We make cleaning and disinfection equipment for hospitals, clinics and care homes, and sell it through dealers who also service it.
They ask for a mobile UV-C disinfection tower that one cleaner can roll into a small room, plug in and leave to work.

1. It treats the surfaces within 3 m of it in 5 to 15 minutes, with light of 254 nm.
2. The operator chooses whether the light goes to a quarter of the room, half of it or all round.
3. It runs from an ordinary earthed 230 V socket, is rated at 480 W, and carries its own cord.
4. Over everything, with its wheels turned any way, it is at most 700 mm long, 550 mm wide and 2,000 mm high. It weighs at most 35 kg.
5. It does not tip on a slope of 10 degrees, whichever way it faces.
6. Handle and screen lie between 850 and 1,150 mm above the floor. With the base held, the handle bears a push of 100 N toward the tower, and 250 N straight down at 120 mm to one side of its middle.
7. While it is rolled or stored, nothing wider than 80 mm can reach the lamps.
8. Any powered part that a hand can reach pushes with no more than 25 N.
9. The lamps go out if anyone moves in the room. A dead sensor, a pulled plug or a broken lead counts as movement. A stop button also puts them out.
10. It is wiped down with disinfectant after use. Liquid that runs down it must not reach the electrics.
11. A dealer's technician can change a lamp, and reach the mains electrics, with the tower standing and its top in place.
12. We expect to sell 300 a year.

**Design reasoning**

## Two lamps, and light that can be aimed

480 W settles the lamps. Two of 190 W and a 24 V supply of 2.2 A take 380 + 53 = 433 W, which leaves 47 W for losses in the ballasts and the supply. A third lamp would pass the limit. Taking a third of 190 W as UV-C, one bare lamp gives about 63 / (π² × 3²) = 0.7 W/m² at 3 m, or 640 J/m² in 15 minutes. A second lamp at most doubles that. Aiming adds to it only for a quarter or half of the room; all round, the mirrors merely spread the same light.

| Choice | Option | Result |
|---|---|---|
| Aiming | **Fixed lamp, mirror shell turning round it** | Lamp leads stand still, and the shell doubles as a guard |
| | Lamp and mirror turn together | Each lamp's four leads need slip rings |
| | Fixed lamps with shutters | Shutters stop light instead of sending it where it is wanted |
| Frame | **Two 25 mm posts, fore and aft** | 25 mm between shell and post |
| | One 40 mm mast in the middle | Only 46 mm lies between the shells, so 3 mm is left each side. Keeping 25 mm puts the lamps 184 mm apart, not 140 |
| Drive | **Motor beside the lamp, 4:1 belt** | The lamp's axis stays free for its leads |
| | Motor on the lamp's axis | It blocks the leads, and 0.235 N m is little above the 0.15 N m of drag |

Each shell has a radius of 47 mm and covers 168 degrees. Inside it a mirror of 62 mm radius stands 25.5 mm behind the lamp, near its focus of 31 mm. The shells turn endlessly, so whether the mirrors' beams sweep a quarter, a half or the full circle is a matter of software.

## Turning a shell without hurting a hand

The lamp's leads rise through a fixed spindle with a 14 mm bore. Two 6805 bearings on it carry the shell. A third, in the upper hub, slides on a stub under the cap with 3 mm of room. A shell 40 K hotter grows 1,545 × 23e-6 × 40 = 1.4 mm.

- Needed: about 0.15 N m for earth brush, seals and belt (estimate).
- Available: 0.235 N m × 4 × 0.95 = 0.9 N m.
- At the shell's edge: 0.9 / 0.047 = 19 N, under the 25 N limit. This matters most at the arm, which the shell passes at 10 mm.
- Parked: a 0.25 N m spring brake on the motor holds the shell with 1 N m. A stop at 0.5 g asks about 0.25 N m.

## Parked shells as lamp guards

At rest the shells face each other, backs outward. Seen from front or rear, 62 mm is open between each shell's edge and the post. Anything wider stops there.

## Handle, arm and posts

A milled arm and a clamp half grip both posts. The arm carries the screen and a 30 mm crossbar.

- 250 N down, crossbar: 250 × 100 mm from the clamp's face / 912 mm³ = 27 MPa.
- 250 N down, arm beside the front post, where 7.5 × 34 mm is left: 250 × 256 / 1,445 = 44 MPa in bending.
- Clamp: the front post must take 250 × 352 / 96 = 917 N by friction. Four M6 at 3 N m give about 2.5 kN each, so two faces a post hold 2 × 0.15 × 5,000 = 1,500 N.
- 100 N toward the tower, shared by two posts: 50 × 793 / 770 = 51 MPa at the post feet.

## A low, heavy base

Chassis, ballasts and motors sit below the deck, and the shells, arm and cap tray are aluminium. The centre of mass is about 540 mm up (estimate). Castors swung inward bring the wheels to 163 - 26 = 137 mm from the middle, so it tips at atan(137 / 540) = 14 degrees.

An 8 mm drive plate carries spindles, motors and posts, and is bolted and dowelled to the chassis.

## Keeping liquid out

A silicone boot on each lamp overhangs a 3 mm weir round the foot's bore, so liquid leaves over the foot's rim. A fixed collar under each foot stands 6 mm above the deck plate. The deck has no rim, so water lies on it at most 2 × √(0.073 / 9,810) = 0.0055 m deep, or 5.5 mm; a collar 1 mm high would let such a pool in. A foam gasket, squeezed from 4 to 2.5 mm, seals the deck. The cord bin is one tub with its own drain.

## Cutting the lamps off

Four motion sensors of 110 degrees look out from the cap. Each must actively hold its switch closed, and all four must do so at once, so an unfed sensor or broken lead reads as movement. That signal holds the coils of two relays in series in the lamps' mains, with no software in the path. The stop button breaks the same coils' supply.

## Pieces for 300 a year

This volume favours cut, bent, turned and milled pieces, with simple tools only for the formed, extruded, moulded and die-cut ones.

| Pieces | Material | Process and what it asks |
|---|---|---|
| Floor pan, side plates | S235, 2.5 mm | Laser, bend, weld; one bend radius |
| Base cover, cord bin | ABS V0 | Thermoformed over a raised tool; 3 degrees of draft |
| Cap cover | PC | Thermoformed; 3 degrees of draft |
| Deck plate, lid, deck frame | 5052 | Laser cut flat |
| Drive plate, arm, clamps, cap tray, screen housing | 6061 | Milled |
| Hubs, shell pulleys, shell feet | 6061 | Turned; bearing seats in one chucking |
| Spindles, stubs | 303 | Turned |
| Shells | 6063 | Extruded; screw ports and mirror lips in the section |
| Mirror liners | 1050, UV-C mirror surface | Cut and rolled |
| Posts, crossbar | 304 | Sawn tube |
| Lamp boots | Silicone | Compression moulded |
| Lamp cups | PTFE | Turned |
| Sensor hoods | PA12 | Printed |

Bought: lamps, sockets, ballasts, supply, relays, motors with brakes, belts, bearings, castors, sensors, screen, inlet and cord.

## Leads, assembly and service

The front post carries the display's lead and the rear post the cap's. Mains plugs are keyed by duty, so nothing that is always live fits a ballast.

The electrics tray goes into the bare chassis first. Then come the drive plate with its drives and posts, the bin, cover, deck, arm, shells, cap tray, lamps and cap cover.

To change a lamp, its shell is turned with the open side outward. The lamp is lifted 12 mm against its spring, which frees its 8 mm pins, and swings out at its foot. The tray, 45.5 mm high with its leads, slides out under the 48 mm skirt. Seven screws free the deck plate above the relays. A new belt or bearing does need the cap and that shell off.

## Check against the brief

| Need | Verdict |
|---|---|
| 1 Dose at 3 m | To be tested, with the cages on and above all with the light going all round; the dose that counts as treated must first be agreed with the buyer |
| 2 Aiming | Met to front and rear for the mirrors' beams. Missed for direct light, which spreads over 192 degrees whatever is chosen, and along the line of the lamps, where one shell shades the other lamp; the tower must be turned. To ask the buyer: do aimed beams and a turned tower suffice? |
| 3 Supply | Met for 230 V and the cord, which lies in the bin. 480 W is not shown yet: ballasts and supply may lose 47 W in all, to be measured at full load; if they lose more, better ones must be chosen |
| 4 Size, mass | Met: about 610 × 490 × 1,805 mm with castors at their worst; 26 kg specified, about 29 kg by adding up the pieces, to be weighed. The cages are not in this, and may add 35 - 29 = 6 kg at most |
| 5 Slope | Met without the cages: about 14 degrees by estimate, against 10; to be worked out again with their weight |
| 6 Handle | Heights met: bar at 963 mm, screen at about 1,030. Loads to be tested: the sums above leave out twist in the arm and bending of the drive plate |
| 7 Lamp guard | Met with the shells parked: 62 mm. Missed if the power is cut in mid-treatment, which leaves the shells as they stand, or if more than 1 / 0.047 = 21 N on its edge turns one. Each shell needs a fixed wire cage round it, too fine for fingers; it must come off for lamp changes and before the deck plate is lifted, and costs some light |
| 8 Push | Met at the shell's edge: 19 N. Missed inside an open shell, where the mirror has a lever of 26 mm at most and can press fingers against the lamp with 0.9 / 0.026 = 35 N or more; the cage must keep hands out here too |
| 9 Cut-off | Stop button, unfed sensor, pulled plug and broken lead: met by the circuit. Missed for a sensor that goes blind while fed, which is found only before the next cycle; the sensors must be of a kind that tests itself throughout and opens on a fault, which may ask for a larger cap. Movement anywhere in the room: to be tested, as screen and crossbar cast a shadow |
| 10 Liquid | A pool on the deck, at most 5.5 mm deep by the sum above, stays below the collars' 6 mm. To be tested, with liquid standing on the deck too, and above all at the three screw recesses in each shell foot, which lie over the hub and must each get a sealing cap |
| 11 Service | Met without the cages; to be checked with them |
| 12 Volume | Met by the processes chosen |

Weak spots, all still open:

- The stop button is on the deck, about 0.2 m above the floor. It must move up beside the screen, with its lead in the front post.
- Only the handle-side castors have brakes. With that end uphill on 10 degrees they carry about a quarter of the weight, so the tower may slide. The rear pair needs brakes too, and chassis and skirt must give their pedals room to swing.
- Screen and crossbar cast a thin shadow for light and sensors. The tests under needs 1 and 9 must cover the places in it; if the light fails there, screen and bar must move; if the sensors do, that or a further sensor below them is needed.

Open points, not yet in the model that follows:

- Cages, self-testing sensors, recess caps, stop button and rear brakes: each holds up release.
- Aiming and dose: the buyer's answers.

design.py (build123d, millimetres) builds the pieces and their assembly, and ends with product, the parts list, where each made piece names the folder of its shop programs. Its other words: bodies: what moves as one, the first standing still; joins: how the copies of a body hold; joints: a tree, each at 0 in the pose drawn; stops: copies that meet at the end of a range; couples: gears, screws, belts and cables; rolls: how it runs on the floor; cables: drawn only; order: each copy with the way it comes from, and how far; show: about six seconds of the product at work; along: threaded on before the wire is fixed; yearly: how many are made in a year; spec: the ratings, loads, sizes and flows of such a product; drives: what moves each axis. Part 1 of 4:

FILE: design.py
"""Mobile UV-C disinfection tower: two fixed lamps, each with a belt-driven mirror shell that turns round it."""
import math
from functools import cache

from build123d import *


# Base cover
BASE_L, BASE_W = 516, 388  # at the skirt's lowest edge
SKIRT_Z, END_Z, COVER_Z, DECK_Z = 48, 96, 192.5, 195
RAMP_X, RAMP = (-128, 108), 30  # where the skirt starts to rise, and its slope
DRAFT = 3  # the sheet shrinks on to a raised tool
CORNER, CORNER_R, EDGE_R = 20, 16, 10
COVER_T, COVER_GAP, CUSHION = 2.5, 2, (5, 14, 3)  # it hangs clear of the chassis, on foam washers (bore, outside, free thickness)
POCKET_L, POCKET_Y, POCKET_Z, POCKET_R, POCKET_EDGE_R = 98, 144, 126, 9, 6
COVER_SCREWS, COVER_HOLE = [(-212, 112), (-68, 64), (52, 64), (176, 112)], 5.5  # x, z
CURB_X, CURB_W, CURB_R = (76, 241), 222, 25  # a raised seat for the lid, which keeps spills out of the bin
WELL_X, WELL_W, WELL_R = (88, 238), 206, 18  # the opening in it
TONGUE_X, TONGUE_W = 17, 100  # the cover runs on unbroken under the hinge

# Chassis
STEEL_T, BEND_R = 2.5, 2.5
FLOOR_UNDER = 51
PAN_L, PAN_CORNER = 500, 17
SIDE_L, SIDE_TOP, FLANGE_Y = 450, 120, 157
BOSS_D, BOSS_H, BOSS_PILOT = 26, 26, 20
PAD_T, PAD_X, PAD_Y, PAD_CORNER = 4, (-37, 17), -21, 14  # from a front castor's axis
LUG_T, LUG_W, LUG_Y, LUG_FOOT = 8, 30, 127, (-44, 24)
HATCH_X, HATCH_SIZE, HATCH_T, HATCH_PLATE = -10, (218, 312), 1.5, (230, 352)  # the electrics come out below, on their tray
HATCH_SCREWS = [(HATCH_X + x, y) for x in (-70, 0, 70) for y in (-166, 166)]
VENT_L, VENT_W, VENT_PITCH, VENT_COUNT = 44, 4, 12, 17

# Castors
CASTOR_X, CASTOR_Y, TRAIL = 229, 163, 26
WHEEL_D, WHEEL_W, WHEEL_GAP, RIM_D, SWIVEL_D = 75, 16, 23, 63, 37
PEDAL_SPAN, PEDAL_TRAVEL = (-32, 42), 6  # degrees about the wheel's axle

# Side rollers
ROLLER_X, ROLLER_Y, ROLLER_Z = 158, 147, 174
ROLLER_D, ROLLER_W, ROLLER_R, ROLLER_CAP_D = 90, 40, 7, 54
ROLLER_BORE, ROLLER_HUB, ROLLER_WELL, ROLLER_CAP_T = 16, 24.5, 32, 2.5

# Deck plate, lid and cord bin
DECK_T, DECK_W, DECK_FRONT, DECK_CORNER_X, DECK_REAR, DECK_R = 4, 316, 42, -162, -222, (30, 46)
DECK_LAP, GASKET_T = 12, 4  # it laps the cover on foam, which is squeezed to 2.5
# A frame on the drive plate bears the cover's rim against the foam, so that 1.2 of the squeeze is left all round
FRAME_T, FRAME_OUT, FRAME_EAR = 5, 12, 10
FRAME_SCREWS = [(x, side * y) for x, y in ((28, 56), (-10, 160), (-135, 160)) for side in (-1, 1)]
DECK_TIES, STANDOFF_D = [(-196, -55), (-196, 55)], 7.1  # two standoffs in the frame hold the deck plate's tail down
LID_T, LID_X, LID_W, LID_R, NOTCH_L, NOTCH_W, NOTCH_MOUTH = 4, (54, 244), 232, 30, 24, 50, 90
HINGE_X, HINGE_L, KNUCKLE_R = 48, 76, 3
LEAF_W, LEAF_T, LID_OPEN, HINGE_HOLES = 22, 2, 95, [(15, -25), (15, 25)]  # holes from the hinge's axis
BUTTON_X, BUTTON_Y, BUTTON_HOLE = -148, 118, 22.3  # IEC 60947-5-1 panel hole
BIN_T, BIN_X, BIN_W, BIN_TOP, BIN_R, BIN_FLOOR_R = 2.3, (78, 241), 216, 187, 20, 8  # a tub without seams; sizes inside its rim
BIN_SCREWS = [(x, y) for x in (196, 220) for y in (-80, 80)]
DRAIN_AT, DRAIN_HOLE = (212, 0), 12  # through bin and shelf to the open air
INLET_Z, INLET_CUTOUT, INLET_HOLES = 162, (47.5, 28.5, 2), 58  # IEC 60320 C14 module
INLET_FLANGE, INLET_SEAL = (67, 34, 3), (1.2, 1)  # a gasket under the flange, free and squeezed
# The inlet is screwed through the bin's wall to a steel bracket on the drive plate, which also carries that end of the bin
INLET_BRACKET_W, INLET_BRACKET_TOP, INLET_BRACKET_HEEL, INLET_BRACKET_FORK = 92, 184, 19, (14, 52, 4)
INLET_BRACKET_SCREWS, INLET_BRACKET_PLAY = [(27, -36), (27, 36)], 3
INLET_WALL_T = 2.6  # the formed wall is thicker there than the bin's mean; the bracket's slots take up the rest
CORD_D, CORD_CLAMP_AT, CORD_CLAMP_PITCH, CORD_CLAMP_T = 7, (208, 52), 24, 3  # a tug on the cord ends at the steel shelf

# Tower
TOWER_X, LAMP_Y, POST_PITCH = -48, 70, 96
POST_D, POST_T = 25, 2
SHELL_R, SHELL_HALF, SHELL_L = 47, 84, 1545
SHELL_T, PORT_R, PORT_BOSS, PORT_ANGLES, PORT_DEPTH = 1.8, 41.5, 4, (28, 90, 152), 14
LINER_R, LINER_T, LINER_HALF, LINER_FOCUS = 62, 0.5, 45, 25.5  # the lamp stands near the mirror's focus
LINER_PLAY = 2  # the liner stands on the foot, and grows into this room when it is hot
FOOT_D, FOOT_T, FOOT_Z = 96, 6, 206
# What runs down the lamp is shed by a boot, over a weir round the foot's bore, and leaves by the foot's rim
FOOT_BORE, WEIR_D, WEIR_H = 26, 30, 3
BOOT_H, BOOT_GRIP, BOOT_WALL, BOOT_GAP = 14, 0.5, 1.5, 1
LAMP_L, LAMP_D, LAMP_BASE_D = 1554, 15, 18
LAMP_PINS = [(x, y) for x in (-3.18, 3.18) for y in (-3.96, 3.96)]  # G10q base

# Shell drive
PLATE_X, PLATE_W, PLATE_T, PLATE_Z = (-165, 35), 360, 8, 135
PLATE_SCREWS, PLATE_HOLE = [(x, y) for x in (-145, 15) for y in (-169, 169)], 7
PLATE_DOWELS, DOWEL_HOLE = [(-65, -169), (-65, 169)], 5.1
DECK_SCREWS = [(x, y) for x in (-112, 20) for y in (-122, 122)] + [(TOWER_X, 0)]
BEARING_ID, BEARING_OD, BEARING_W, BEARING_GAP = 25, 37, 7, 16  # 6805, stainless and sealed on both sides
SPINDLE_FLANGE, SPINDLE_PCD, SPINDLE_PILOT, SPINDLE_BORE = (56, 5), 44, 22, 14
HUB_D, HUB_PCD, HUB_LIP = 55, 46, 34.5  # the lip passes the opened DIN 471 circlip
BELT_PITCH, BELT_W, BELT_T, BELT_CENTRES = 3, 9, 0.8, 78.25  # HTD 300-3M-9
BIG_TEETH, SMALL_TEETH, PITCH_LINE, GROOVE_D, GROOVE_SINK = 72, 18, 0.38, 2, 0.25
MOUTH_D, MOUTH_SINK = 2.5, -0.5  # each groove's mouth is flared, so that no edge bites the belt
PULLEY_Z, PULLEY_W, PULLEY_SPIGOT = 148, 11, 3
FLAG_T, FLAG_D, FLAG_REACH, FLAG_W = 1, 74, 46, 6
MOTOR_SIZE, MOTOR_L, MOTOR_HOLES, MOTOR_PILOT, MOTOR_WINDOW = 42.3, 40, 31, 22, (52, 45)  # NEMA 17
# A spring brake on each motor holds its shell with 1 N m while the power is off; a stop at 0.5 g asks 0.25. It is lifted before the motor steps.
MOTOR_BRAKE_D, MOTOR_BRAKE_L = 40, 24
BRACKET_SIZE, BRACKET_SLOTS, BELT_ADJUST = (48, 72), (26, 58), 6
SWITCH_R, SWITCH_T, SWITCH_HOLES, SWITCH_BRACKET_T = 57, 7, 19, 1.5
SWITCH_FEET = [(SWITCH_R - 2, 16), (SWITCH_R + 8, 16)]  # from the lamp's axis
POST_FLANGE, POST_PCD, POST_SOCKET, POST_PILOT = (60, 8), 46, (32, 35), 24
# The hub steers the shell's foot but lets it tilt 0.3 degrees, so that the upper bearing alone sets the shell upright
FOOT_ANGLES, FOOT_PILOT, FOOT_PLAY = (0, 180, 270), 3, 0.1  # its screws stand clear of the mirror, on the open side
SHOULDER, SHOULDER_HOLE, FOOT_SEAT, WAVE_GAP = (5, 4), 5.2, 11, 0.8  # shoulder screws on wave washers
# A fixed collar round each hub seals to the deck plate, and carries the earth brush
COLLAR_Z, COLLAR_SEAT_Z, COLLAR_TOP = 183, 185, 205  # 6 above the deck, where water lies at most 5.5 deep
COLLAR_SKIRT, COLLAR_FLANGE, COLLAR_SPIGOT, COLLAR_GAP = 88, 126, 95, 0.75
COLLAR_PCD, COLLAR_ANGLES = 114, (40, 140, 270)
BRUSH_AT, BRUSH_L, BRUSH_OUT, KEY_HOLE = (0, -35), 29, 2, 3

# Electrics
# Mains and lamp plugs lie level, below the ballasts' tops: with plugs and leads the tray is 45.5 high, and slides out under the skirt
BALLAST_AT, BALLAST_SIZE, BALLAST_HOLES = (-10, 124), (214, 60, 40), (204, 36)
BALLAST_FOOT, BALLAST_LEDGE, BALLAST_SOCKET_Z = 12, (22, 20), 30  # at each end a flange, and a low ledge under a plug
SUPPLY_AT, SUPPLY_SIZE, SUPPLY_HOLES = (38, 50), (99, 82, 30), 55
SUPPLY_LEDGE, SUPPLY_SOCKET_Z = (25, 61, 12), 21
FAN_AT, FAN_SIZE, FAN_T, FAN_HOLES, FILTER_T = (38, -50), 80, 25, 71.5, 3
RELAY_AT, RELAY_SIZE, RELAY_HOLES = (-55, 141), (50, 33, 27), 60
PAN_EARTH, HATCH_EARTH, DECK_EARTH = [(84, -170), (45, -170)], (45, 0), (-175, 0)
BOND_AT = [(15, -100), (-34, -24), (-34, 24), (-140, 0)]  # under the drive plate; on it for both brushes and the deck plate
# Mains plugs by duty: straight from the inlet, between the relays, and behind both. Each is too long or too wide for the others' sockets.
MAINS_PLUG = {"Live plug": (20, 10, 10), "Link plug": (24, 8, 10), "Ballast plug": (16, 14, 10)}
LAMP_PLUG, NOSE_L = (9, 7, 10), 5  # the lamp's plug passes the spindle's bore
ANTENNA_SIZE, ANTENNA_Z, ANTENNA_PAD = (12, 40, 1), 150, 1  # on foam tape on the bin's front, behind the plastic cover and 40 from any metal
BOARD_T, BOARD_R, BOARD_HOLE = 1.6, 3, 3.2
MAIN_AT, MAIN_SIZE, MAIN_STANDOFF, RADIO_AT = (-64, 0), (100, 168), 10, (18, -67)
MAIN_HOLES = [(x, y) for x in (-45, 45) for y in (-79, 79)] + [(0, 0)]
# Plugs: series, ways, x, y on the board. No plug fits the header of another duty.
MAIN_PLUGS = {"supply": ("XH", 2, 42, 22), "fan": ("PH", 2, 42, -22), "display": ("PB", 4, 42, 0), "cap": ("PHD", 8, -32, 0),
              "stop": ("XH", 3, -42, -32), "power": ("PB", 3, -42, 32), "near relay": ("PH", 4, -42, -16), "far relay": ("PH", 4, -42, 16),
              "near motor": ("XH", 6, -11, -70), "far motor": ("XH", 6, -11, 70), "near home": ("PH", 3, 42, -48), "far home": ("PH", 3, 42, 48),
              "near ballast": ("PB", 2, 42, -66), "far ballast": ("PB", 2, 42, 66)}
CAP_BOARD_SIZE = (56, 80)
CAP_BOARD_HOLES = [(x, y) for x in (-23, 23) for y in (-35, 35)]
CAP_PLUGS = {"base": ("PHD", 8, -12, 0), "front": ("PH", 3, 20, -16), "rear": ("PH", 3, -20, 20), "near": ("PH", 3, -8, -31), "far": ("PH", 3, 8, 31),
             "warning": ("PH", 2, 20, 16)}
DISPLAY_BOARD_AT, DISPLAY_BOARD_SIZE = 12, (44, 96)
DISPLAY_BOARD_HOLES = [(x, y) for x in (-12, 12) for y in (-43, 43)]
# Plug series: piece, maker's name, rows, pitch, width, height when plugged, amperes, grams a way
SERIES = {"PH": ("Plug", "JST PH", 1, 2, 4.5, 8, 2, 0.15), "PHD": ("Plug", "JST PHD", 2, 2, 5, 9, 3, 0.12),
          "XH": ("Power plug", "JST XH", 1, 2.5, 5.8, 10, 3, 0.25), "PB": ("Signal plug", "Molex PicoBlade", 1, 1.25, 3.2, 6, 1, 0.06)}

# Cap
CAP_Z, SEAM_Z, TOP_Z = 1755, 1781, 1805
CAP_END_R, CAP_TIP_X, CAP_TIP_R = 65, 40, 40
WEB_Z, WEB_T, SKIRT_T, RIM_T, LIP_H, BOSS_RISE = 1765, 7, 4, 8, 3, 4
CAP_T, CAP_DRAFT, CAP_EDGE_R, SEAM_GAP = 3, 3, 4, 0.3
CAP_SCREWS = [(x, y) for x in (-42, 42) for y in (-48, 48)]
UPPER_T, STUB_FLANGE, STUB_PCD, STUB_BORE = 5, (50, 3), 40, 22
STUB_THROAT, STUB_MOUTH = 20.8, 23  # a cone leads the lamp in, and lets it swing 6 degrees
CUP_H, CUP_SEAT, SPRING_D, SPRING_WIRE, SPRING_L, SPRING_FREE = 8, 4, 16, 1, 22, 32
CUP_FOLLOW = 3.5  # the cup follows a short lamp so far before it meets its ledge
SENSOR_Z, SENSOR_D = 1793, 10
# Each sensor looks 35 degrees down from a hood, clear of the tray's wall: the four cones of 110 degrees meet at the base
SENSOR_DIP, LENS_D, LENS_AT, SENSOR_L = 35, 8, (4.5, 2), 4  # the lens' middle lies so far out from the cover, and below its hole
HOOD_FLANGE, HOOD_BARREL, HOOD_WALL, HOOD_CLIP, HOOD_KEY = (14, 1), 11, 1, 8, 2.5
WINDOW_SIZE, WINDOW_R, WINDOW_T, WINDOW_ALONG, WINDOW_Z = (46, 16), 4, 2, 43, 1770
CHAMBER, CHAMBER_DEPTH, LED_SIZE, LED_DROP = (42, 12, 3), 12, (36, 7, 1.6), 2  # a light chamber, with an LED strip on its back wall

# Arm, screen and crossbar
ARM_Z, ARM_H, ARM_W, WAIST_R = 987, 34, 40, 57
ARM_KNEE_X, ARM_DROOP, CLAMP_END, CLAMP_GAP = 160, 11, 18, 1
ARM_SCREWS = [(x, z) for x in (-29, 29) for z in (8.5, 25.5)]  # from the arm's origin
BAR_X, BAR_Z, BAR_D, BAR_T, BAR_L, PLUG_HEAD = 256, 963, 30, 1.5, 348, 5
RING_R, BAR_SCREW_PITCH = 25, 39
PLUG_SEAT, PLUG_L = (27.5, 21), 20  # bored in each end of the bar
SCREEN_SIZE, SCREEN_H, SCREEN_BACK, SCREEN_TILT, SCREEN_R, SCREEN_BEVEL, GLASS_T = (82, 124), 24, 49, 20, 6, 1.5, 1.5
SCREEN_WALL, SCREEN_CABLE_X, CABLE_HOLE, ARM_CABLE_HOLE = 4, -28, 12, (10, 17)
POST_CABLE_HOLE, POST_END_BORE = 8.5, 14  # they pass the leads with their plugs on, 7.5 and 11.2 across corners
COUPLER_X, COUPLER_SIZE = 120, (18, 9, 5)  # the display's lead parts under the arm's cover
SCREEN_SCREWS = [(x, y) for x in (-5, 17) for y in (-11, 11)]
CHANNEL_X, CHANNEL_Z, CHANNEL_W, CHANNEL_Y, ARM_COVER_T = (52, 244), 11, 12, -6, 1.5
ARM_COVER_SCREWS = [(x, 24) for x in (84, 140, 196)]

CLEAR = {3: 3.4, 4: 4.5, 5: 5.5, 6: 6.6, 8: 9}  # ISO 273 holes
SINK = {3: 6.8, 4: 9.1}  # for ISO 10642 heads
CLINCH = {3: 4.2, 4: 5.4, 6: 8.7}  # holes for self-clinching parts
LEAD = 0.5  # lead-in chamfer
BARB, BARB_L, BARB_GROOVE = 0.3, 1.5, 2  # on the acetal caps and plugs
SLITS, SLIT_W, SLIT_L = 8, 3, 9.5  # they part each barbed skirt into fingers, so that a hand snaps it in

# Worked out from the sizes above
LEAN = math.tan(math.radians(DRAFT))
SLOPE = math.tan(math.radians(RAMP))
FLOOR_Z, SHELF_Z, HATCH_Z = FLOOR_UNDER + STEEL_T, END_Z + STEEL_T, FLOOR_UNDER - HATCH_T
PAN_RUN = (END_Z - FLOOR_UNDER) / SLOPE
DECK_TOP, HINGE_Z, PLATE_UNDER = DECK_Z + DECK_T, DECK_Z - LEAF_T + KNUCKLE_R, PLATE_Z - PLATE_T
HUB_Z = PULLEY_Z + PULLEY_W + FLAG_T
BEARING_Z = [PULLEY_Z + PULLEY_W + PULLEY_SPIGOT + k * (BEARING_W + BEARING_GAP) for k in (0, 1)]
CIRCLIP_Z = BEARING_Z[1] + BEARING_W
SHELL_Z, FRAME_Z = FOOT_Z + FOOT_T, COVER_Z - COVER_T - FRAME_T
UPPER_Z, LAMP_TOP, WEB_TOP = SHELL_Z + SHELL_L, SHELL_Z + LAMP_L, WEB_Z + WEB_T
SOCKET_SCREW_Z = FOOT_Z - 4
LAMPS = [(TOWER_X, -LAMP_Y), (TOWER_X, LAMP_Y)]
MOTORS = [(x - BELT_CENTRES, y) for x, y in LAMPS]
POSTS = [(TOWER_X + POST_PITCH / 2, 0), (TOWER_X - POST_PITCH / 2, 0)]
CASTORS = [(x, y) for x in (CASTOR_X, -CASTOR_X) for y in (-CASTOR_Y, CASTOR_Y)]
BALLASTS = [(BALLAST_AT[0], side * BALLAST_AT[1]) for side in (-1, 1)]
RELAYS = [(RELAY_AT[0], side * RELAY_AT[1]) for side in (-1, 1)]
MAIN_Z, CAP_BOARD_Z = HATCH_Z + MAIN_STANDOFF, WEB_TOP + BOSS_RISE
POST_Z, POST_TOP = PLATE_Z + POST_FLANGE[1], WEB_Z - 10
RING_AT = (BAR_X - TOWER_X, BAR_Z - ARM_Z)  # from the arm's origin
SEAT = Location((RING_AT[0], 0, RING_AT[1]), (0, SCREEN_TILT, 0)) * Pos(-SCREEN_BACK, 0, RING_R)
FLANK = math.degrees(math.acos((CAP_END_R - CAP_TIP_R) / math.hypot(CAP_TIP_X, LAMP_Y)) - math.atan2(LAMP_Y, CAP_TIP_X))
WINDOW_AT = Location((CAP_TIP_X, 0, WINDOW_Z - CAP_Z), (0, 0, FLANK)) * Plane((CAP_TIP_R, WINDOW_ALONG, 0), x_dir=(0, 1, 0), z_dir=(1, 0, 0)).location

UP = (Align.CENTER, Align.CENTER, Align.MIN)
DOWN = (Align.CENTER, Align.CENTER, Align.MAX)
FLIP = Rot(180, 0, 0)


def polar(r, angle, at=(0, 0)):
    return at[0] + r * math.cos(math.radians(angle)), at[1] + r * math.sin(math.radians(angle))


def circle_of(pcd, count, first=0, at=(0, 0)):
    return [polar(pcd / 2, first + k * 360 / count, at) for k in range(count)]


def corners(length, width, at=(0, 0)):
    return [(at[0] + a * length / 2, at[1] + b * width / 2) for a in (-1, 1) for b in (-1, 1)]


def on(z, points):
    return [Pos(x, y, z) for x, y in points]


def under(z, points):
    return [Pos(x, y, z) * FLIP for x, y in points]


def outline(points):
    """A face through (x, y) corners; a third number chamfers the corner, or rounds it if it is negative."""
    with BuildSketch(mode=Mode.PRIVATE) as sketch:
        Polygon(*[p[:2] for p in points], align=None)
        for x, y, size in (p for p in points if len(p) == 3):
            corner = sketch.vertices().sort_by_distance((x, y, 0))[0]
            chamfer(corner, size) if size > 0 else fillet(corner, -size)
    face = sketch.sketch.face()
    return face if face.normal_at().Z > 0 else -face


def turned(*points):
    """The body of revolution about z through (radius, z) corners."""
    return Solid.revolve(Plane.XZ * outline(points), 360, Axis.Z)


def bent(points, t, r):
    """The section of sheet whose middle runs through the points, bent at inside radius r."""
    with BuildSketch(mode=Mode.PRIVATE) as sketch:
        with BuildLine():
            FilletPolyline(*points, radius=r + t / 2)
        trace(line_width=t)
    return sketch.sketch.clean()


def blind(d, thread, drilled):
    """A blind tapped hole going down from z = 0: the thread, then the tap drill and its point."""
    core = {3: 2.5, 4: 3.3, 6: 5}[d] / 2
    return turned((0, 0), (d / 2, 0), (d / 2, -thread), (core, -thread), (core, -drilled), (0, -drilled - 0.6 * core))


def countersunk(d, depth):
    """A clearance hole going down from z = 0, sunk for an ISO 10642 head."""
    return turned((0, 0), (SINK[d] / 2, 0), (CLEAR[d] / 2, (CLEAR[d] - SINK[d]) / 2), (CLEAR[d] / 2, -depth), (0, -depth))


def cut(tool, places):
    return [place * tool for place in places]


def inner_y(z):
    """Half the width between the chassis' side plates, which lean as the cover does."""
    return BASE_W / 2 - (z - SKIRT_Z) * LEAN - (COVER_T + COVER_GAP + STEEL_T) / math.cos(math.radians(DRAFT))


def on_wall(x, z, side, out):
    """A place on a side plate with z pointing outward, so far out from its inner face."""
    return Location((x, side * inner_y(z), z), (-side * (90 - DRAFT), 0, 0)) * Pos(0, 0, out)


# ---------------------------------------------------------------- chassis

PAN_LINE = [(-PAN_L / 2, END_Z), (RAMP_X[0] - PAN_RUN, END_Z), (RAMP_X[0], FLOOR_UNDER),
            (RAMP_X[1], FLOOR_UNDER), (RAMP_X[1] + PAN_RUN, END_Z), (PAN_L / 2, END_Z)]  # its underside
PAN_SHIFT = STEEL_T / 2 * math.tan(math.radians(RAMP / 2))
PAN_MIDDLE = [(x + way * PAN_SHIFT, z + STEEL_T / 2) for (x, z), way in zip(PAN_LINE, (0, 1, 1, -1, -1, 0))]
BALLAST_SCREWS = [p for at in BALLASTS for p in corners(*BALLAST_HOLES, at)]
FAN_STUDS = corners(FAN_HOLES, FAN_HOLES, FAN_AT)
SUPPLY_SCREWS = [(SUPPLY_AT[0] + way * SUPPLY_HOLES / 2, SUPPLY_AT[1]) for way in (-1, 1)]
MAIN_SCREWS = [(MAIN_AT[0] + x, MAIN_AT[1] + y) for x, y in MAIN_HOLES]
HATCH_HOLES = [(CLINCH[4], BALLAST_SCREWS), (CLINCH[3], MAIN_SCREWS), (CLEAR[3], SUPPLY_SCREWS), (4, FAN_STUDS + [HATCH_EARTH]), (5, HATCH_SCREWS)]
FLOOR_HOLES = [(CLINCH[4], HATCH_SCREWS), (4, PAN_EARTH)]
BOSS_HOLE = BOSS_PILOT + 0.2
CORD_CLAMP_SCREWS = [(CORD_CLAMP_AT[0] + way * CORD_CLAMP_PITCH / 2, CORD_CLAMP_AT[1]) for way in (-1, 1)]
SHELF_HOLES = [(CLINCH[4], BIN_SCREWS + CORD_CLAMP_SCREWS), (BOSS_HOLE, CASTORS), (DRAIN_HOLE, [DRAIN_AT])]
GRILLE = [(y, 2 * round(math.sqrt(36 ** 2 - y ** 2))) for y in range(-28, 29, 8)]  # slots under the fan: y, length
VENT_Y = [(k - (VENT_COUNT - 1) / 2) * VENT_PITCH for k in range(VENT_COUNT)]


def hatch():
    return Pos(HATCH_X, 0) * RectangleRounded(*HATCH_SIZE, 3, mode=Mode.PRIVATE)


def make_floor_pan():
    opening = hatch()
    half = [(x, inner_y(z + STEEL_T)) for x, z in PAN_LINE]
    half[0], half[-1] = (*half[0], PAN_CORNER), (*half[-1], PAN_CORNER)
    with BuildPart() as pan:
        extrude(Plane.XZ * bent(PAN_MIDDLE, STEEL_T, BEND_R), BASE_W / 2, both=True)
        extrude(outline(half + [(p[0], -p[1], *p[2:]) for p in half[::-1]]), DECK_Z, mode=Mode.INTERSECT)
        with BuildSketch():
            for d, points in FLOOR_HOLES + SHELF_HOLES:
                with Locations(points):
                    Circle(d / 2)
            add(opening)
        extrude(amount=DECK_Z, mode=Mode.SUBTRACT)
        for a, b in (PAN_MIDDLE[1:3], PAN_MIDDLE[3:5]):
            a, b = Vector(a[0], 0, a[1]), Vector(b[0], 0, b[1])
            with BuildSketch(Plane((a + b) / 2, x_dir=b - a, z_dir=(b - a).cross(Vector(0, 1, 0)))):
                with Locations([(0, y) for y in VENT_Y]):
                    SlotOverall(VENT_L, VENT_W)
            extrude(amount=STEEL_T, both=True, mode=Mode.SUBTRACT)
    return pan.part


def make_electrics_tray():
    with BuildPart() as tray:
        with BuildSketch():
            with Locations((HATCH_X, 0)):
                RectangleRounded(*HATCH_PLATE, 8)
            for d, points in HATCH_HOLES:
                with Locations(points):
                    Circle(d / 2, mode=Mode.SUBTRACT)
            for y, length in GRILLE:
                with Locations((FAN_AT[0], FAN_AT[1] + y)):
                    SlotOverall(length, VENT_W, mode=Mode.SUBTRACT)
        extrude(amount=HATCH_T)
    return tray.part


def side_outline(top):
    """A side plate's web as (x, z) corners, with the flange's root reaching up to top."""
    return [(-SIDE_L / 2, END_Z), *PAN_LINE[1:5], (SIDE_L / 2, END_Z), (SIDE_L / 2, SIDE_TOP, -5), (PLATE_X[1], SIDE_TOP),
            (PLATE_X[1], top), (PLATE_X[0], top), (PLATE_X[0], SIDE_TOP), (-SIDE_L / 2, SIDE_TOP, -5)]


def side_middle():
    """The middle of the far side plate's section as (y, z)."""
    top = PLATE_UNDER - STEEL_T / 2
    return [(inner_y(z) + STEEL_T / 2, z) for z in (SKIRT_Z, top)] + [(FLANGE_Y, top)]


def make_far_side_plate():
    with BuildPart() as side:
        extrude(Plane.YZ * bent(side_middle(), STEEL_T, BEND_R), SIDE_L, both=True)
        extrude(Plane.XZ * outline(side_outline(DECK_Z)), BASE_W, both=True, mode=Mode.INTERSECT)
        with Locations([on_wall(x, z, 1, 0) for x, z in COVER_SCREWS]):
            Cylinder(CLINCH[4] / 2, 3 * STEEL_T, mode=Mode.SUBTRACT)
        for d, points in ((CLINCH[6], PLATE_SCREWS), (DOWEL_HOLE, PLATE_DOWELS)):
            with Locations(on(PLATE_UNDER, [p for p in points if p[1] > 0])):
                Cylinder(d / 2, 3 * STEEL_T, mode=Mode.SUBTRACT)
    return side.part


def make_near_side_plate():
    with BuildPart() as side:
        add(make_far_side_plate().mirror(Plane.XZ))
    return side.part


def make_castor_boss():
    seat = STEEL_T + PAD_T
    with BuildPart() as boss:  # it stands on its pad, and is welded to it all round
        add(turned((6, 0, 0.8), (BOSS_PILOT / 2, 0, LEAD), (BOSS_PILOT / 2, seat), (BOSS_D / 2, seat),
                   (BOSS_D / 2, BOSS_H, 1), (6, BOSS_H, 0.8)))  # M12 castor stem
    return boss.part


def make_castor_pad():
    (back, front), wall = PAD_X, inner_y(SHELF_Z + PAD_T) - CASTOR_Y
    with BuildPart() as pad:  # it leads a kerb's knock into side plate and ramp
        extrude(outline([(back, PAD_Y, -4), (front, PAD_Y, -4), (front, wall, PAD_CORNER), (back, wall)]), PAD_T)
        Hole(BOSS_HOLE / 2)
    return pad.part


def make_roller_lug():
    ramp_z = lambda x: FLOOR_Z + (ROLLER_X + x - RAMP_X[1] + 2 * PAN_SHIFT) * SLOPE - ROLLER_Z
    half = LUG_W / 2
    with BuildPart() as lug:
        extrude(outline([*((x, ramp_z(x)) for x in LUG_FOOT), (half, 13, -8), (-half, 13, -8)]), LUG_T)
        Hole(4)  # M8
    return lug.part


# ---------------------------------------------------------------- cover, deck and lid

@cache
def base_plan(inset):
    with BuildSketch(mode=Mode.PRIVATE) as plan:
        Rectangle(BASE_L, BASE_W)
        chamfer(plan.vertices(), CORNER)
        fillet(plan.vertices(), CORNER_R)
        if inset:
            offset(amount=-inset)
    return plan.sketch


@cache
def tub(inset):
    """The base's outer body with its two roller pockets and the lid's seat, or the room inside it."""
    with BuildPart() as pocket:
        with BuildSketch(Plane.XY.offset(POCKET_Z - inset)):
            with Locations((ROLLER_X, POCKET_Y + 50)):
                Rectangle(POCKET_L + 2 * inset, 100 + 2 * inset)
        extrude(amount=100, taper=-DRAFT)
        fillet(pocket.edges().filter_by(lambda e: e.center().Z < DECK_Z and e.center().Y < POCKET_Y + 60), POCKET_R + inset)
    with BuildPart() as body:
        extrude(Plane.XY.offset(SKIRT_Z) * base_plan(inset), COVER_Z - SKIRT_Z - inset, taper=DRAFT)
        fillet(body.edges().group_by(Axis.Z)[-1], EDGE_R - inset)
        for tool in (pocket.part, pocket.part.mirror(Plane.XZ)):
            add(tool, mode=Mode.SUBTRACT)
            fillet(body.edges(Select.NEW), POCKET_EDGE_R - inset)
        with BuildSketch(Plane.XY.offset(DECK_Z - inset)):
            back = inset * math.tan(math.radians(45 / 2))
            with Locations((sum(CURB_X) / 2, 0)):
                RectangleRounded(CURB_X[1] - CURB_X[0] - 2 * back, CURB_W - 2 * back, CURB_R - back)
        extrude(amount=-4, taper=-45)
        fillet(body.edges().group_by(Axis.Z)[-1], 5 - inset)
    return body.part


@cache
def deck_outline():
    with BuildSketch(mode=Mode.PRIVATE) as deck:
        with BuildLine():
            Polyline((DECK_CORNER_X, -DECK_W / 2), (DECK_FRONT, -DECK_W / 2), (DECK_FRONT, DECK_W / 2), (DECK_CORNER_X, DECK_W / 2))
            ThreePointArc((DECK_CORNER_X, DECK_W / 2), (DECK_REAR, 0), (DECK_CORNER_X, -DECK_W / 2))
        make_face()
        for x, r in zip((DECK_CORNER_X, DECK_FRONT), DECK_R):
            fillet(deck.vertices().filter_by_position(Axis.X, x - 0.1, x + 0.1), r)
    return deck.sketch


@cache
def deck_opening():
    """The cover's opening under the deck plate."""
    with BuildSketch(mode=Mode.PRIVATE) as opening:
        add(deck_outline())
        offset(amount=-DECK_LAP)
        with Locations((TONGUE_X, 0)):
            Rectangle(DECK_FRONT, TONGUE_W, align=(Align.MIN, Align.CENTER), mode=Mode.SUBTRACT)
        fillet(opening.vertices().filter_by(lambda v: abs(abs(v.Y) - TONGUE_W / 2) < 0.1), 5)
    return opening.sketch


def bin_opening():
    return Pos(sum(WELL_X) / 2, 0) * RectangleRounded(WELL_X[1] - WELL_X[0], WELL_W, WELL_R, mode=Mode.PRIVATE)


SKIRT_LINE = [(-BASE_L, END_Z), (RAMP_X[0] - (END_Z - SKIRT_Z) / SLOPE, END_Z), (RAMP_X[0], SKIRT_Z),
              (RAMP_X[1], SKIRT_Z), (RAMP_X[1] + (END_Z - SKIRT_Z) / SLOPE, END_Z), (BASE_L, END_Z)]
COVER_HOLES = [on_wall(x, z, side, STEEL_T + COVER_GAP + COVER_T) for side in (-1, 1) for x, z in COVER_SCREWS]
AXLES = [Location((ROLLER_X, 0, ROLLER_Z), (-side * 90, 0, 0)) for side in (-1, 1)]  # z points outward
SLEEVE_HOLE = 24


def make_base_cover():
    openings = deck_opening(), bin_opening()
    with BuildPart() as cover:
        add(tub(0))
        add(tub(COVER_T), mode=Mode.SUBTRACT)
        for line in (SKIRT_LINE[:3], SKIRT_LINE[3:]):
            extrude(Plane.XZ * outline([*line, (line[2][0], 0), (line[0][0], 0)]), BASE_W, both=True, mode=Mode.SUBTRACT)
        for opening in openings:
            extrude(Plane.XY.offset(COVER_Z) * opening, 2 * COVER_T, both=True, mode=Mode.SUBTRACT)
        with Locations(COVER_HOLES):
            Cylinder(COVER_HOLE / 2, 4 * COVER_T, mode=Mode.SUBTRACT)
        with Locations([axle * Pos(0, 0, POCKET_Y - COVER_T) for axle in AXLES]):
            Cylinder(SLEEVE_HOLE / 2, 4 * COVER_T, mode=Mode.SUBTRACT)
    return cover.part


DECK_HINGE = [(HINGE_X - x, y) for x, y in HINGE_HOLES]
LID_HINGE = [(HINGE_X + x, y) for x, y in HINGE_HOLES]
BUTTONS = [(BUTTON_X, -BUTTON_Y), (BUTTON_X, BUTTON_Y)]
DECK_HOLE = FOOT_D + 2  # the deck plate lifts past the shells


def make_deck_plate():
    with BuildPart() as deck:
        with BuildSketch():
            add(deck_outline())
            for d, points in ((DECK_HOLE, LAMPS), (POST_D + 1, POSTS), (BUTTON_HOLE, BUTTONS), (4, [DECK_EARTH])):
                with Locations(points):
                    Circle(d / 2, mode=Mode.SUBTRACT)
        extrude(amount=DECK_T)
        add(cut(countersunk(4, DECK_T), on(DECK_T, DECK_SCREWS + DECK_TIES + DECK_HINGE)), mode=Mode.SUBTRACT)
    return deck.part


def make_deck_gasket():
    with BuildPart() as gasket:  # it seals on the cover and on both collars, and hugs the posts
        with BuildSketch():
            add(deck_outline())
            offset(amount=-1)
            with Locations((HINGE_X, 0)):
                RectangleRounded(2 * LEAF_W + 2, HINGE_L + 2, 1, mode=Mode.SUBTRACT)
            for d, points in ((DECK_HOLE, LAMPS), (POST_D - 0.6, POSTS), (31, BUTTONS), (24, [DECK_EARTH]), (9, DECK_SCREWS + DECK_TIES)):
                with Locations(points):
                    Circle(d / 2, mode=Mode.SUBTRACT)
        extrude(amount=GASKET_T)
    return gasket.part


def make_deck_frame():
    with BuildPart() as frame:
        with BuildSketch():
            add(deck_outline())
            offset(amount=FRAME_OUT)
            add(deck_opening(), mode=Mode.SUBTRACT)
            with Locations(DECK_TIES):
                Circle(FRAME_EAR)
                Circle(STANDOFF_D / 2, mode=Mode.SUBTRACT)
        extrude(amount=FRAME_T)
        add(cut(countersunk(4, FRAME_T), on(FRAME_T, FRAME_SCREWS)), mode=Mode.SUBTRACT)
    return frame.part


def make_lid():
    (back, front), half, notch, mouth = LID_X, LID_W / 2, NOTCH_W / 2, NOTCH_MOUTH / 2
    with BuildPart() as lid:
        extrude(outline([(back, -half, -LID_R), (front, -half, -LID_R), (front, -mouth, -12), (front - NOTCH_L, -notch, -12),
                         (front - NOTCH_L, notch, -12), (front, mouth, -12), (front, half, -LID_R), (back, half, -LID_R)]), LID_T)
        add(cut(countersunk(4, LID_T), on(LID_T, LID_HINGE)), mode=Mode.SUBTRACT)
    return lid.part


# The bin is built floor up, as it lies on its tool, from the middle of its rim
BIN_L, BIN_MIDDLE, BIN_H = BIN_X[1] - BIN_X[0], sum(BIN_X) / 2, BIN_TOP - SHELF_Z
BIN_HOLES = [(d, [(x - BIN_MIDDLE, -y) for x, y in points]) for d, points in ((CLEAR[4], BIN_SCREWS + CORD_CLAMP_SCREWS), (DRAIN_HOLE, [DRAIN_AT]))]
INLET_SCREWS = [(way * INLET_HOLES / 2, 0) for way in (-1, 1)]
INLET_WALL = Location((-BIN_L / 2 + (BIN_TOP - INLET_Z) * LEAN, 0, BIN_TOP - INLET_Z), (0, 90 + DRAFT, 0)) * Rot(0, 0, -90)


@cache
def bin_body(wall):
    with BuildPart() as body:
        with BuildSketch():
            RectangleRounded(BIN_L + 2 * wall, BIN_W + 2 * wall, BIN_R + wall)
        extrude(amount=BIN_H - BIN_T + wall, taper=DRAFT)
        fillet(body.edges().group_by(Axis.Z)[-1], BIN_FLOOR_R + wall)
    return body.part


def make_cord_bin():
    with BuildPart() as cord_bin:
        add(bin_body(BIN_T))
        add(bin_body(0), mode=Mode.SUBTRACT)
        for d, points in BIN_HOLES:
            with Locations(on(BIN_H, points)):
                Hole(d / 2, 2 * BIN_T)
        with BuildSketch(Plane(INLET_WALL)):
            RectangleRounded(*INLET_CUTOUT)
            with Locations(INLET_SCREWS):
                Circle(CLEAR[3] / 2)
        extrude(amount=2 * BIN_T, both=True, mode=Mode.SUBTRACT)
    return cord_bin.part


BIN_AT = Pos(BIN_MIDDLE, 0, BIN_TOP) * FLIP
INLET_WEB = BIN_AT * INLET_WALL * Pos(0, 0, -INLET_WALL_T - STEEL_T / 2)  # in the middle of the bracket's web, on the inlet's axis
INLET_BRACKET_LINE = [(INLET_BRACKET_HEEL, PLATE_Z + STEEL_T / 2),
                      *((INLET_WEB.position.X + (INLET_WEB.position.Z - z) * LEAN, z) for z in (PLATE_Z + STEEL_T / 2, INLET_BRACKET_TOP))]


def inlet_bracket_cuts():
    """What is cut from the web, about the inlet's axis, and from the foot, which forks round the front post."""
    depth, width, r = INLET_BRACKET_FORK
    with BuildSketch(mode=Mode.PRIVATE) as web:
        RectangleRounded(*INLET_CUTOUT)
        with Locations(INLET_SCREWS):
            Circle(CLINCH[3] / 2)
    with BuildSketch(mode=Mode.PRIVATE) as foot:
        with Locations((INLET_BRACKET_HEEL, 0)):
            RectangleRounded(2 * depth, width, r)
        with Locations(INLET_BRACKET_SCREWS):
            SlotCenterToCenter(INLET_BRACKET_PLAY, CLEAR[4])
    return web.sketch, foot.sketch


def make_inlet_bracket():
    web, foot = inlet_bracket_cuts()
    with BuildPart() as bracket:
        extrude(Plane.XZ * bent(INLET_BRACKET_LINE, STEEL_T, BEND_R), INLET_BRACKET_W / 2, both=True)
        extrude(Plane(INLET_WEB) * web, STEEL_T, both=True, mode=Mode.SUBTRACT)
        extrude(Plane.XY.offset(PLATE_Z) * foot, STEEL_T, mode=Mode.SUBTRACT)
    return bracket.part


# ---------------------------------------------------------------- side rollers

SLEEVE_L, CAP_SPIGOT = ROLLER_Y - LUG_Y - LUG_T - 0.5, 10


def barbed(r, length):
    """A spigot's outside from its tip at z = -length to its shoulder, with a barb that leads in."""
    return [(r - 0.2, -length), (r + BARB, 0.9 - length), (r + BARB, BARB_L - length), (r, BARB_L - length), (r, 0)]


def make_roller():
    r, well, cap = ROLLER_D / 2, ROLLER_WELL / 2, ROLLER_CAP_D / 2
    catch = ROLLER_W - ROLLER_CAP_T - CAP_SPIGOT + BARB_L + 0.1
    with BuildPart() as roller:
        add(turned((ROLLER_BORE / 2, 0, LEAD), (r, 0, -ROLLER_R), (r, ROLLER_W, -ROLLER_R), (cap, ROLLER_W, LEAD), (cap, ROLLER_W - ROLLER_CAP_T),
                   (well, ROLLER_W - ROLLER_CAP_T, LEAD), (well, catch), (well + BARB + 0.1, catch), (well + BARB + 0.1, catch - BARB_GROOVE),
                   (well, catch - BARB_GROOVE), (well, ROLLER_HUB), (ROLLER_BORE / 2, ROLLER_HUB)))
    return roller.part


def make_roller_cap():
    spigot, rim, key = ROLLER_WELL / 2, ROLLER_CAP_D / 2 - 0.2, 4  # the bolt's key goes through the middle
    with BuildPart() as cap:
        add(turned((key, 0), (spigot - 1.4, 0), (spigot - 1.4, -CAP_SPIGOT), *barbed(spigot, CAP_SPIGOT), (rim, 0), (rim, ROLLER_CAP_T, LEAD), (key, ROLLER_CAP_T)))
        with Locations((0, 0, -CAP_SPIGOT)), PolarLocations(spigot, SLITS):
            Box(2 * SLIT_W, SLIT_W, SLIT_L, align=UP, mode=Mode.SUBTRACT)
    return cap.part


def make_roller_sleeve():
    journal, length = ROLLER_BORE / 2 - 0.08, SLEEVE_L + ROLLER_HUB + 1
    with BuildPart() as sleeve:
        add(turned((4.15, 0), (11, 0, LEAD), (11, SLEEVE_L, LEAD), (journal, SLEEVE_L), (journal, length, LEAD), (4.15, length)))
    return sleeve.part


# ---------------------------------------------------------------- shell drives

SPINDLE_SCREWS = circle_of(SPINDLE_PCD, 3, 60)
HUB_SCREWS = circle_of(HUB_PCD, 4, 45)
FOOT_SCREWS = [polar(HUB_PCD / 2, angle) for angle in FOOT_ANGLES]
COLLAR_SCREWS = [polar(COLLAR_PCD / 2, angle) for angle in COLLAR_ANGLES]
COLLAR_SPACERS = [(x + way * u, y + way * v) for (x, y), way in zip(LAMPS, (-1, 1)) for u, v in COLLAR_SCREWS]
POST_SCREWS = circle_of(POST_PCD, 4, 45)
PORTS = [polar(PORT_R, angle) for angle in PORT_ANGLES]
STUB_SCREWS = circle_of(STUB_PCD, 3, 60)
RELAY_SCREWS = [(x + way * RELAY_HOLES / 2, y) for x, y in RELAYS for way in (-1, 1)]
BRACKET_SCREWS = [p for at in MOTORS for p in corners(*BRACKET_SLOTS, at)]


def about(centres, points):
    return [(cx + x, cy + y) for cx, cy in centres for x, y in points]


PLATE_TAPPED = {3: about(LAMPS, SWITCH_FEET), 6: about(POSTS, POST_SCREWS),
                4: about(LAMPS, SPINDLE_SCREWS) + BRACKET_SCREWS + RELAY_SCREWS + DECK_SCREWS + FRAME_SCREWS + COLLAR_SPACERS + INLET_BRACKET_SCREWS + BOND_AT}
PLATE_BORES = [(SPINDLE_PILOT, LAMPS), (POST_PILOT, POSTS)]


def make_drive_plate():
    with BuildPart() as plate:
        with BuildSketch():
            with Locations((sum(PLATE_X) / 2, 0)):
                RectangleRounded(PLATE_X[1] - PLATE_X[0], PLATE_W, 10)
            with Locations(MOTORS):
                RectangleRounded(*MOTOR_WINDOW, 6, mode=Mode.SUBTRACT)
            for d, points in [*PLATE_TAPPED.items(), *PLATE_BORES, (PLATE_HOLE, PLATE_SCREWS), (5, PLATE_DOWELS)]:
                with Locations(points):
                    Circle(d / 2, mode=Mode.SUBTRACT)
        extrude(amount=PLATE_T)
        chamfer(plate.edges().group_by(Axis.Z)[-1].filter_by(GeomType.CIRCLE).filter_by(lambda e: e.radius > 10.5), LEAD)
    return plate.part


CIRCLIP_T, CIRCLIP_GROOVE = 1.2, (23.9, 1.3)  # DIN 471, 25 mm


def make_spindle():
    (flange, thick), seat, pilot = SPINDLE_FLANGE, BEARING_ID / 2, SPINDLE_PILOT / 2 - 0.02
    shoulder, groove, top = BEARING_Z[0] - PLATE_Z, CIRCLIP_Z - PLATE_Z, FOOT_Z - PLATE_Z
    root, width = CIRCLIP_GROOVE[0] / 2, CIRCLIP_GROOVE[1]
    with BuildPart() as spindle:
        add(turned((SPINDLE_BORE / 2, -4, LEAD), (pilot, -4, LEAD), (pilot, 0), (flange / 2, 0, LEAD), (flange / 2, thick, LEAD), (14, thick, -1), (14, shoulder),
                   (seat, shoulder), (seat, groove), (root, groove), (root, groove + width), (seat, groove + width), (seat, top, LEAD),
                   (LAMP_BASE_D / 2, top, LEAD), (LAMP_BASE_D / 2, top - 16), (SPINDLE_BORE / 2, top - 16)))
        add(cut(countersunk(4, thick), on(thick, SPINDLE_SCREWS)), mode=Mode.SUBTRACT)
        with Locations(Location((0, 0, SOCKET_SCREW_Z - PLATE_Z), (0, 90, 0))):
            Cylinder(1.5, BEARING_ID, align=UP, mode=Mode.SUBTRACT)  # M3
    return spindle.part


HUB_H, HUB_TAP = FOOT_Z - HUB_Z, (12, 15)
KEY_AT = Location((0, HUB_D / 2, SOCKET_SCREW_Z - HUB_Z), (-90, 0, 0))

def make_hub():
    lip = CIRCLIP_Z - HUB_Z
    with BuildPart() as hub:
        add(turned((BEARING_OD / 2, 0, LEAD), (HUB_D / 2, 0, LEAD), (HUB_D / 2, HUB_H, LEAD), (HUB_LIP / 2, HUB_H, LEAD), (HUB_LIP / 2, lip), (BEARING_OD / 2, lip)))
        add(cut(blind(4, *HUB_TAP), on(HUB_H, FOOT_SCREWS) + under(0, HUB_SCREWS)), mode=Mode.SUBTRACT)
        with Locations(KEY_AT):
            Hole(KEY_HOLE / 2, HUB_D / 2)  # a key reaches the lamp socket's screw
    return hub.part


def make_inner_spacer():
    with BuildPart() as spacer:
        add(turned((BEARING_ID / 2 + 0.05, 0, 0.3), (14.3, 0), (14.3, BEARING_GAP), (BEARING_ID / 2 + 0.05, BEARING_GAP, 0.3)))
    return spacer.part


def make_outer_spacer():
    with BuildPart() as spacer:
        add(turned((16.5, 0), (BEARING_OD / 2 - 0.05, 0, 0.3), (BEARING_OD / 2 - 0.05, BEARING_GAP, 0.3), (16.5, BEARING_GAP)))
    return spacer.part


def tip_radius(teeth):
    return teeth * BELT_PITCH / math.tau - PITCH_LINE


def grooves(teeth, sink=GROOVE_SINK):
    """The middles of an HTD pulley's round grooves."""
    return circle_of(2 * (tip_radius(teeth) - sink), teeth)


def pulley_blank(rim):
    spigot, top = BEARING_OD / 2 - 0.02, PULLEY_W + PULLEY_SPIGOT
    return turned((16.5, 0, LEAD), (rim, 0), (rim, PULLEY_W), (spigot, PULLEY_W), (spigot, top, 0.3), (16.5, top))


def make_shell_pulley():
    with BuildPart() as pulley:
        add(pulley_blank(tip_radius(BIG_TEETH)))
        for d, sink in ((GROOVE_D, GROOVE_SINK), (MOUTH_D, MOUTH_SINK)):
            with Locations(grooves(BIG_TEETH, sink)):
                Hole(d / 2)
        add(cut(countersunk(4, PULLEY_W), under(0, HUB_SCREWS)), mode=Mode.SUBTRACT)
    return pulley.part


def make_home_flag():
    with BuildPart() as flag:
        with BuildSketch():
            Circle(FLAG_D / 2)
            Rectangle(FLAG_REACH, FLAG_W, align=(Align.MIN, Align.CENTER))
            Circle(BEARING_OD / 2 + 0.15, mode=Mode.SUBTRACT)
            with Locations(HUB_SCREWS):
                Circle(CLEAR[4] / 2, mode=Mode.SUBTRACT)
        extrude(amount=FLAG_T)
    return flag.part


def make_motor_bracket():
    with BuildPart() as bracket:
        with BuildSketch():
            RectangleRounded(*BRACKET_SIZE, 4)
            Circle(MOTOR_PILOT / 2 + 0.15, mode=Mode.SUBTRACT)
            with Locations(corners(MOTOR_HOLES, MOTOR_HOLES)):
                Circle(CLEAR[3] / 2, mode=Mode.SUBTRACT)
            with Locations(corners(*BRACKET_SLOTS)):
                SlotCenterToCenter(BELT_ADJUST, CLEAR[4], mode=Mode.SUBTRACT)
        extrude(amount=STEEL_T)
    return bracket.part


FLAG_Z = HUB_Z - FLAG_T / 2
SWITCH_SCREWS = [(SWITCH_R, FLAG_Z - PLATE_Z + way * SWITCH_HOLES / 2) for way in (-1, 1)]  # x, z
SWITCH_BRACKET_X = (SWITCH_R - 7, SWITCH_R + 13)
SWITCH_BRACKET_LINE = [((SWITCH_T + SWITCH_BRACKET_T) / 2, 40), ((SWITCH_T + SWITCH_BRACKET_T) / 2, SWITCH_BRACKET_T / 2), (22, SWITCH_BRACKET_T / 2)]


def make_switch_bracket():
    with BuildPart() as bracket:
        extrude(Plane.YZ.offset(SWITCH_BRACKET_X[0]) * bent(SWITCH_BRACKET_LINE, SWITCH_BRACKET_T, SWITCH_BRACKET_T),
                SWITCH_BRACKET_X[1] - SWITCH_BRACKET_X[0], dir=(1, 0, 0))
        with Locations(SWITCH_FEET):
            Hole(CLEAR[3] / 2)
        with Locations([Location((x, 0, z), (90, 0, 0)) for x, z in SWITCH_SCREWS]):
            Hole(CLINCH[3] / 2)
    return bracket.part


COLLAR_BORE, COLLAR_H = HUB_D + 2 * COLLAR_GAP, COLLAR_TOP - COLLAR_Z


def make_hub_collar():
    bore, skirt, flange, spigot = (d / 2 for d in (COLLAR_BORE, COLLAR_SKIRT, COLLAR_FLANGE, COLLAR_SPIGOT))
    seat, land = COLLAR_SEAT_Z - COLLAR_Z, COVER_Z - COLLAR_Z
    with BuildPart() as collar:  # its spigot stands above the deck plate as a weir
        add(turned((bore, 0, LEAD), (skirt, 0, LEAD), (skirt, seat), (flange, seat, LEAD), (flange, land, LEAD), (spigot, land), (spigot, COLLAR_H, LEAD), (bore, COLLAR_H, LEAD)))
        add(cut(countersunk(4, land - seat), on(land, COLLAR_SCREWS)), mode=Mode.SUBTRACT)
        with Locations(BRUSH_AT):
            Hole(3)  # M6
    return collar.part


# ---------------------------------------------------------------- shells

FOOT_SEAT_Z = SHOULDER[1] - WAVE_GAP


def make_shell_foot():
    pilot, bore, weir = (HUB_LIP - FOOT_PLAY) / 2, FOOT_BORE / 2, FOOT_T + WEIR_H
    with BuildPart() as foot:  # the earth brush runs on its plated underside
        add(turned((bore, -FOOT_PILOT, LEAD), (pilot, -FOOT_PILOT, LEAD), (pilot, 0), (FOOT_D / 2, 0, LEAD), (FOOT_D / 2, FOOT_T, LEAD),
                   (WEIR_D / 2, FOOT_T), (WEIR_D / 2, weir, 0.3), (bore, weir, 0.3)))
        add(cut(countersunk(4, FOOT_T), under(0, PORTS)), mode=Mode.SUBTRACT)
        with Locations(on(FOOT_T, FOOT_SCREWS)):
            CounterBoreHole(SHOULDER_HOLE / 2, FOOT_SEAT / 2, FOOT_T - FOOT_SEAT_Z, FOOT_T)
    return foot.part


def make_lamp_boot():
    bore, seat, skirt, roof = LAMP_BASE_D / 2 - BOOT_GRIP, FOOT_BORE / 2 - BOOT_GAP, WEIR_D / 2 + BOOT_GAP, WEIR_H + BOOT_GAP
    with BuildPart() as boot:  # stretched by 6%, it grips the lamp's base and seats on the socket; the foot turns under it without touching
        add(turned((bore, 0), (seat - 1.5, 0), (seat - 1, roof, -0.5), (skirt, roof, -0.5), (skirt + 0.2, BOOT_GAP), (skirt + BOOT_WALL + 0.2, BOOT_GAP),
                   (skirt + BOOT_WALL, roof + BOOT_WALL, -1.5), (bore + BOOT_WALL + 0.5, BOOT_H / 2, -1.5), (bore + BOOT_WALL, BOOT_H, -1), (bore, BOOT_H)))
    return boot.part


def sector(inner, outer, start, end):
    with BuildSketch(mode=Mode.PRIVATE) as band:
        with BuildLine():
            a, b = (CenterArc((0, 0), r, start, end - start) for r in (inner, outer))
            Line(a @ 0, b @ 0)
            Line(a @ 1, b @ 1)
        make_face()
    return band.sketch


@cache
def shell_section():
    """The extrusion, its back toward +y: a skin, three open screw ports and two lips that keep the liner."""
    first, last = 90 - SHELL_HALF, 90 + SHELL_HALF
    with BuildSketch(mode=Mode.PRIVATE) as section:
        add(sector(SHELL_R - SHELL_T, SHELL_R, first, last))
        add([sector(PORT_R - 0.5, SHELL_R, a, a + 3) for a in (first, last - 3)])
        fillet([section.vertices().sort_by_distance((*polar(SHELL_R, a), 0))[0] for a in (first, last)], 1.5)
        with Locations([Location((x, y), angle) for (x, y), angle in zip(PORTS, PORT_ANGLES)]):
            Circle(PORT_BOSS)
            Rectangle(PORT_BOSS + 0.5, 2 * PORT_BOSS, align=(Align.MIN, Align.CENTER))
            Circle(1.65, mode=Mode.SUBTRACT)
            Rectangle(PORT_BOSS, 1.6, align=(Align.MAX, Align.CENTER), mode=Mode.SUBTRACT)
    return section.sketch


def make_shell():
    with BuildPart() as shell:
        extrude(shell_section(), SHELL_L, dir=(0, 0, 1))
        with Locations(on(SHELL_L, PORTS) + under(0, PORTS)):
            Cylinder(2, PORT_DEPTH, align=DOWN, mode=Mode.SUBTRACT)  # M4
    return shell.part


LINER_L, LINER_CENTRE = SHELL_L - LINER_PLAY, LINER_FOCUS - LINER_R


def make_mirror_liner():
    with BuildPart() as liner:
        extrude(Pos(0, LINER_CENTRE) * sector(LINER_R, LINER_R + LINER_T, 90 - LINER_HALF, 90 + LINER_HALF), LINER_L, dir=(0, 0, 1))
    return liner.part


def make_upper_hub():
    floor, seat = UPPER_T - BEARING_W, BEARING_OD / 2 - 0.006  # the bearing is pressed in
    with BuildPart() as hub:
        add(turned((HUB_LIP / 2, -8, LEAD), (23, -8, 1), (23, 0), (FOOT_D / 2, 0, LEAD), (FOOT_D / 2, UPPER_T, LEAD),
                   (seat, UPPER_T, LEAD), (seat, floor), (HUB_LIP / 2, floor)))
        add(cut(countersunk(4, UPPER_T), on(UPPER_T, PORTS)), mode=Mode.SUBTRACT)
    return hub.part


# ---------------------------------------------------------------- posts and cap

def make_post_foot():
    (flange, thick), (socket, height), pilot = POST_FLANGE, POST_SOCKET, POST_PILOT / 2 - 0.02
    with BuildPart() as foot:
        add(turned((9, -4, LEAD), (pilot, -4, LEAD), (pilot, 0), (flange / 2, 0, LEAD), (flange / 2, thick, LEAD), (socket / 2, thick, -1),
                   (socket / 2, height, LEAD), (POST_D / 2 + 0.1, height, LEAD), (POST_D / 2 + 0.1, thick), (9, thick)))
        with Locations(POST_SCREWS):
            Hole(CLEAR[6] / 2)
    return foot.part


POST_L, POST_HOLE_Z = POST_TOP - POST_Z, ARM_Z + CHANNEL_Z - POST_Z


def make_rear_post():
    with BuildPart() as post:
        Cylinder(POST_D / 2, POST_L, align=UP)
        Hole(POST_D / 2 - POST_T)
    return post.part


def make_front_post():
    with BuildPart() as post:
        add(make_rear_post())
        with Locations(Location((0, 0, POST_HOLE_Z), (0, 90, 0))):
            Cylinder(POST_CABLE_HOLE / 2, POST_D, align=UP, mode=Mode.SUBTRACT)  # for the display cable
    return post.part


POST_THREAD = (20, 1, 5, 19.5)  # diameter, pitch, from and to above the shoulder


def make_post_end():
    spigot, collar, bore, (d, pitch, start, end) = POST_D / 2 - POST_T - 0.1, WEB_Z - POST_TOP, POST_END_BORE / 2, POST_THREAD
    root = d / 2 - 0.75 * pitch
    with BuildPart() as plug:
        add(turned((bore, -collar - 15, 1), (spigot, -collar - 15, 1), (spigot, -collar), (POST_D / 2, -collar), (POST_D / 2, 0, 0.3), (d / 2, 0),
                   (d / 2, start - 3), (root, start - 3), (root, start), (d / 2, start), (d / 2, end, 0.7), (bore, end, LEAD)))
    return plug.part


@cache
def cap_outline(inset):
    """A rhombus with round ends about the lamps and round tips outside the posts."""
    end, tip = CAP_END_R - inset, CAP_TIP_R - inset
    a, b = polar(tip, FLANK, (CAP_TIP_X, 0)), polar(end, FLANK, (0, LAMP_Y))
    with BuildSketch(mode=Mode.PRIVATE) as cap:
        with BuildLine():
            for way in (1, -1):
                ThreePointArc((way * a[0], -a[1]), (way * (CAP_TIP_X + tip), 0), (way * a[0], a[1]))
                ThreePointArc((b[0], way * b[1]), (0, way * (LAMP_Y + end)), (-b[0], way * b[1]))
                for side in (1, -1):
                    Line((way * a[0], side * a[1]), (way * b[0], side * b[1]))
        make_face()
    return cap.sketch


CAP_LAMPS = [(0, y) for x, y in LAMPS]
CAP_POSTS = [(x - TOWER_X, 0) for x, y in POSTS]
TRAY_TAPPED = {4: about(CAP_LAMPS, STUB_SCREWS), 3: CAP_SCREWS + CAP_BOARD_HOLES}
LIP_INSET, BOARD_BOSS_D, POST_HOLE = CAP_T + 1, 7, POST_THREAD[0] + 0.2


@cache
def skirt_hollow():
    """The room inside the skirt, which is thicker behind the warning window."""
    with BuildSketch(mode=Mode.PRIVATE) as hollow:
        add(cap_outline(SKIRT_T))
        split(bisect_by=Plane(WINDOW_AT).offset(-CHAMBER_DEPTH - 2), keep=Keep.BOTTOM)
        fillet(hollow.edges().filter_by(GeomType.LINE).sort_by(SortBy.LENGTH)[-1].vertices(), 10)
    return hollow.sketch
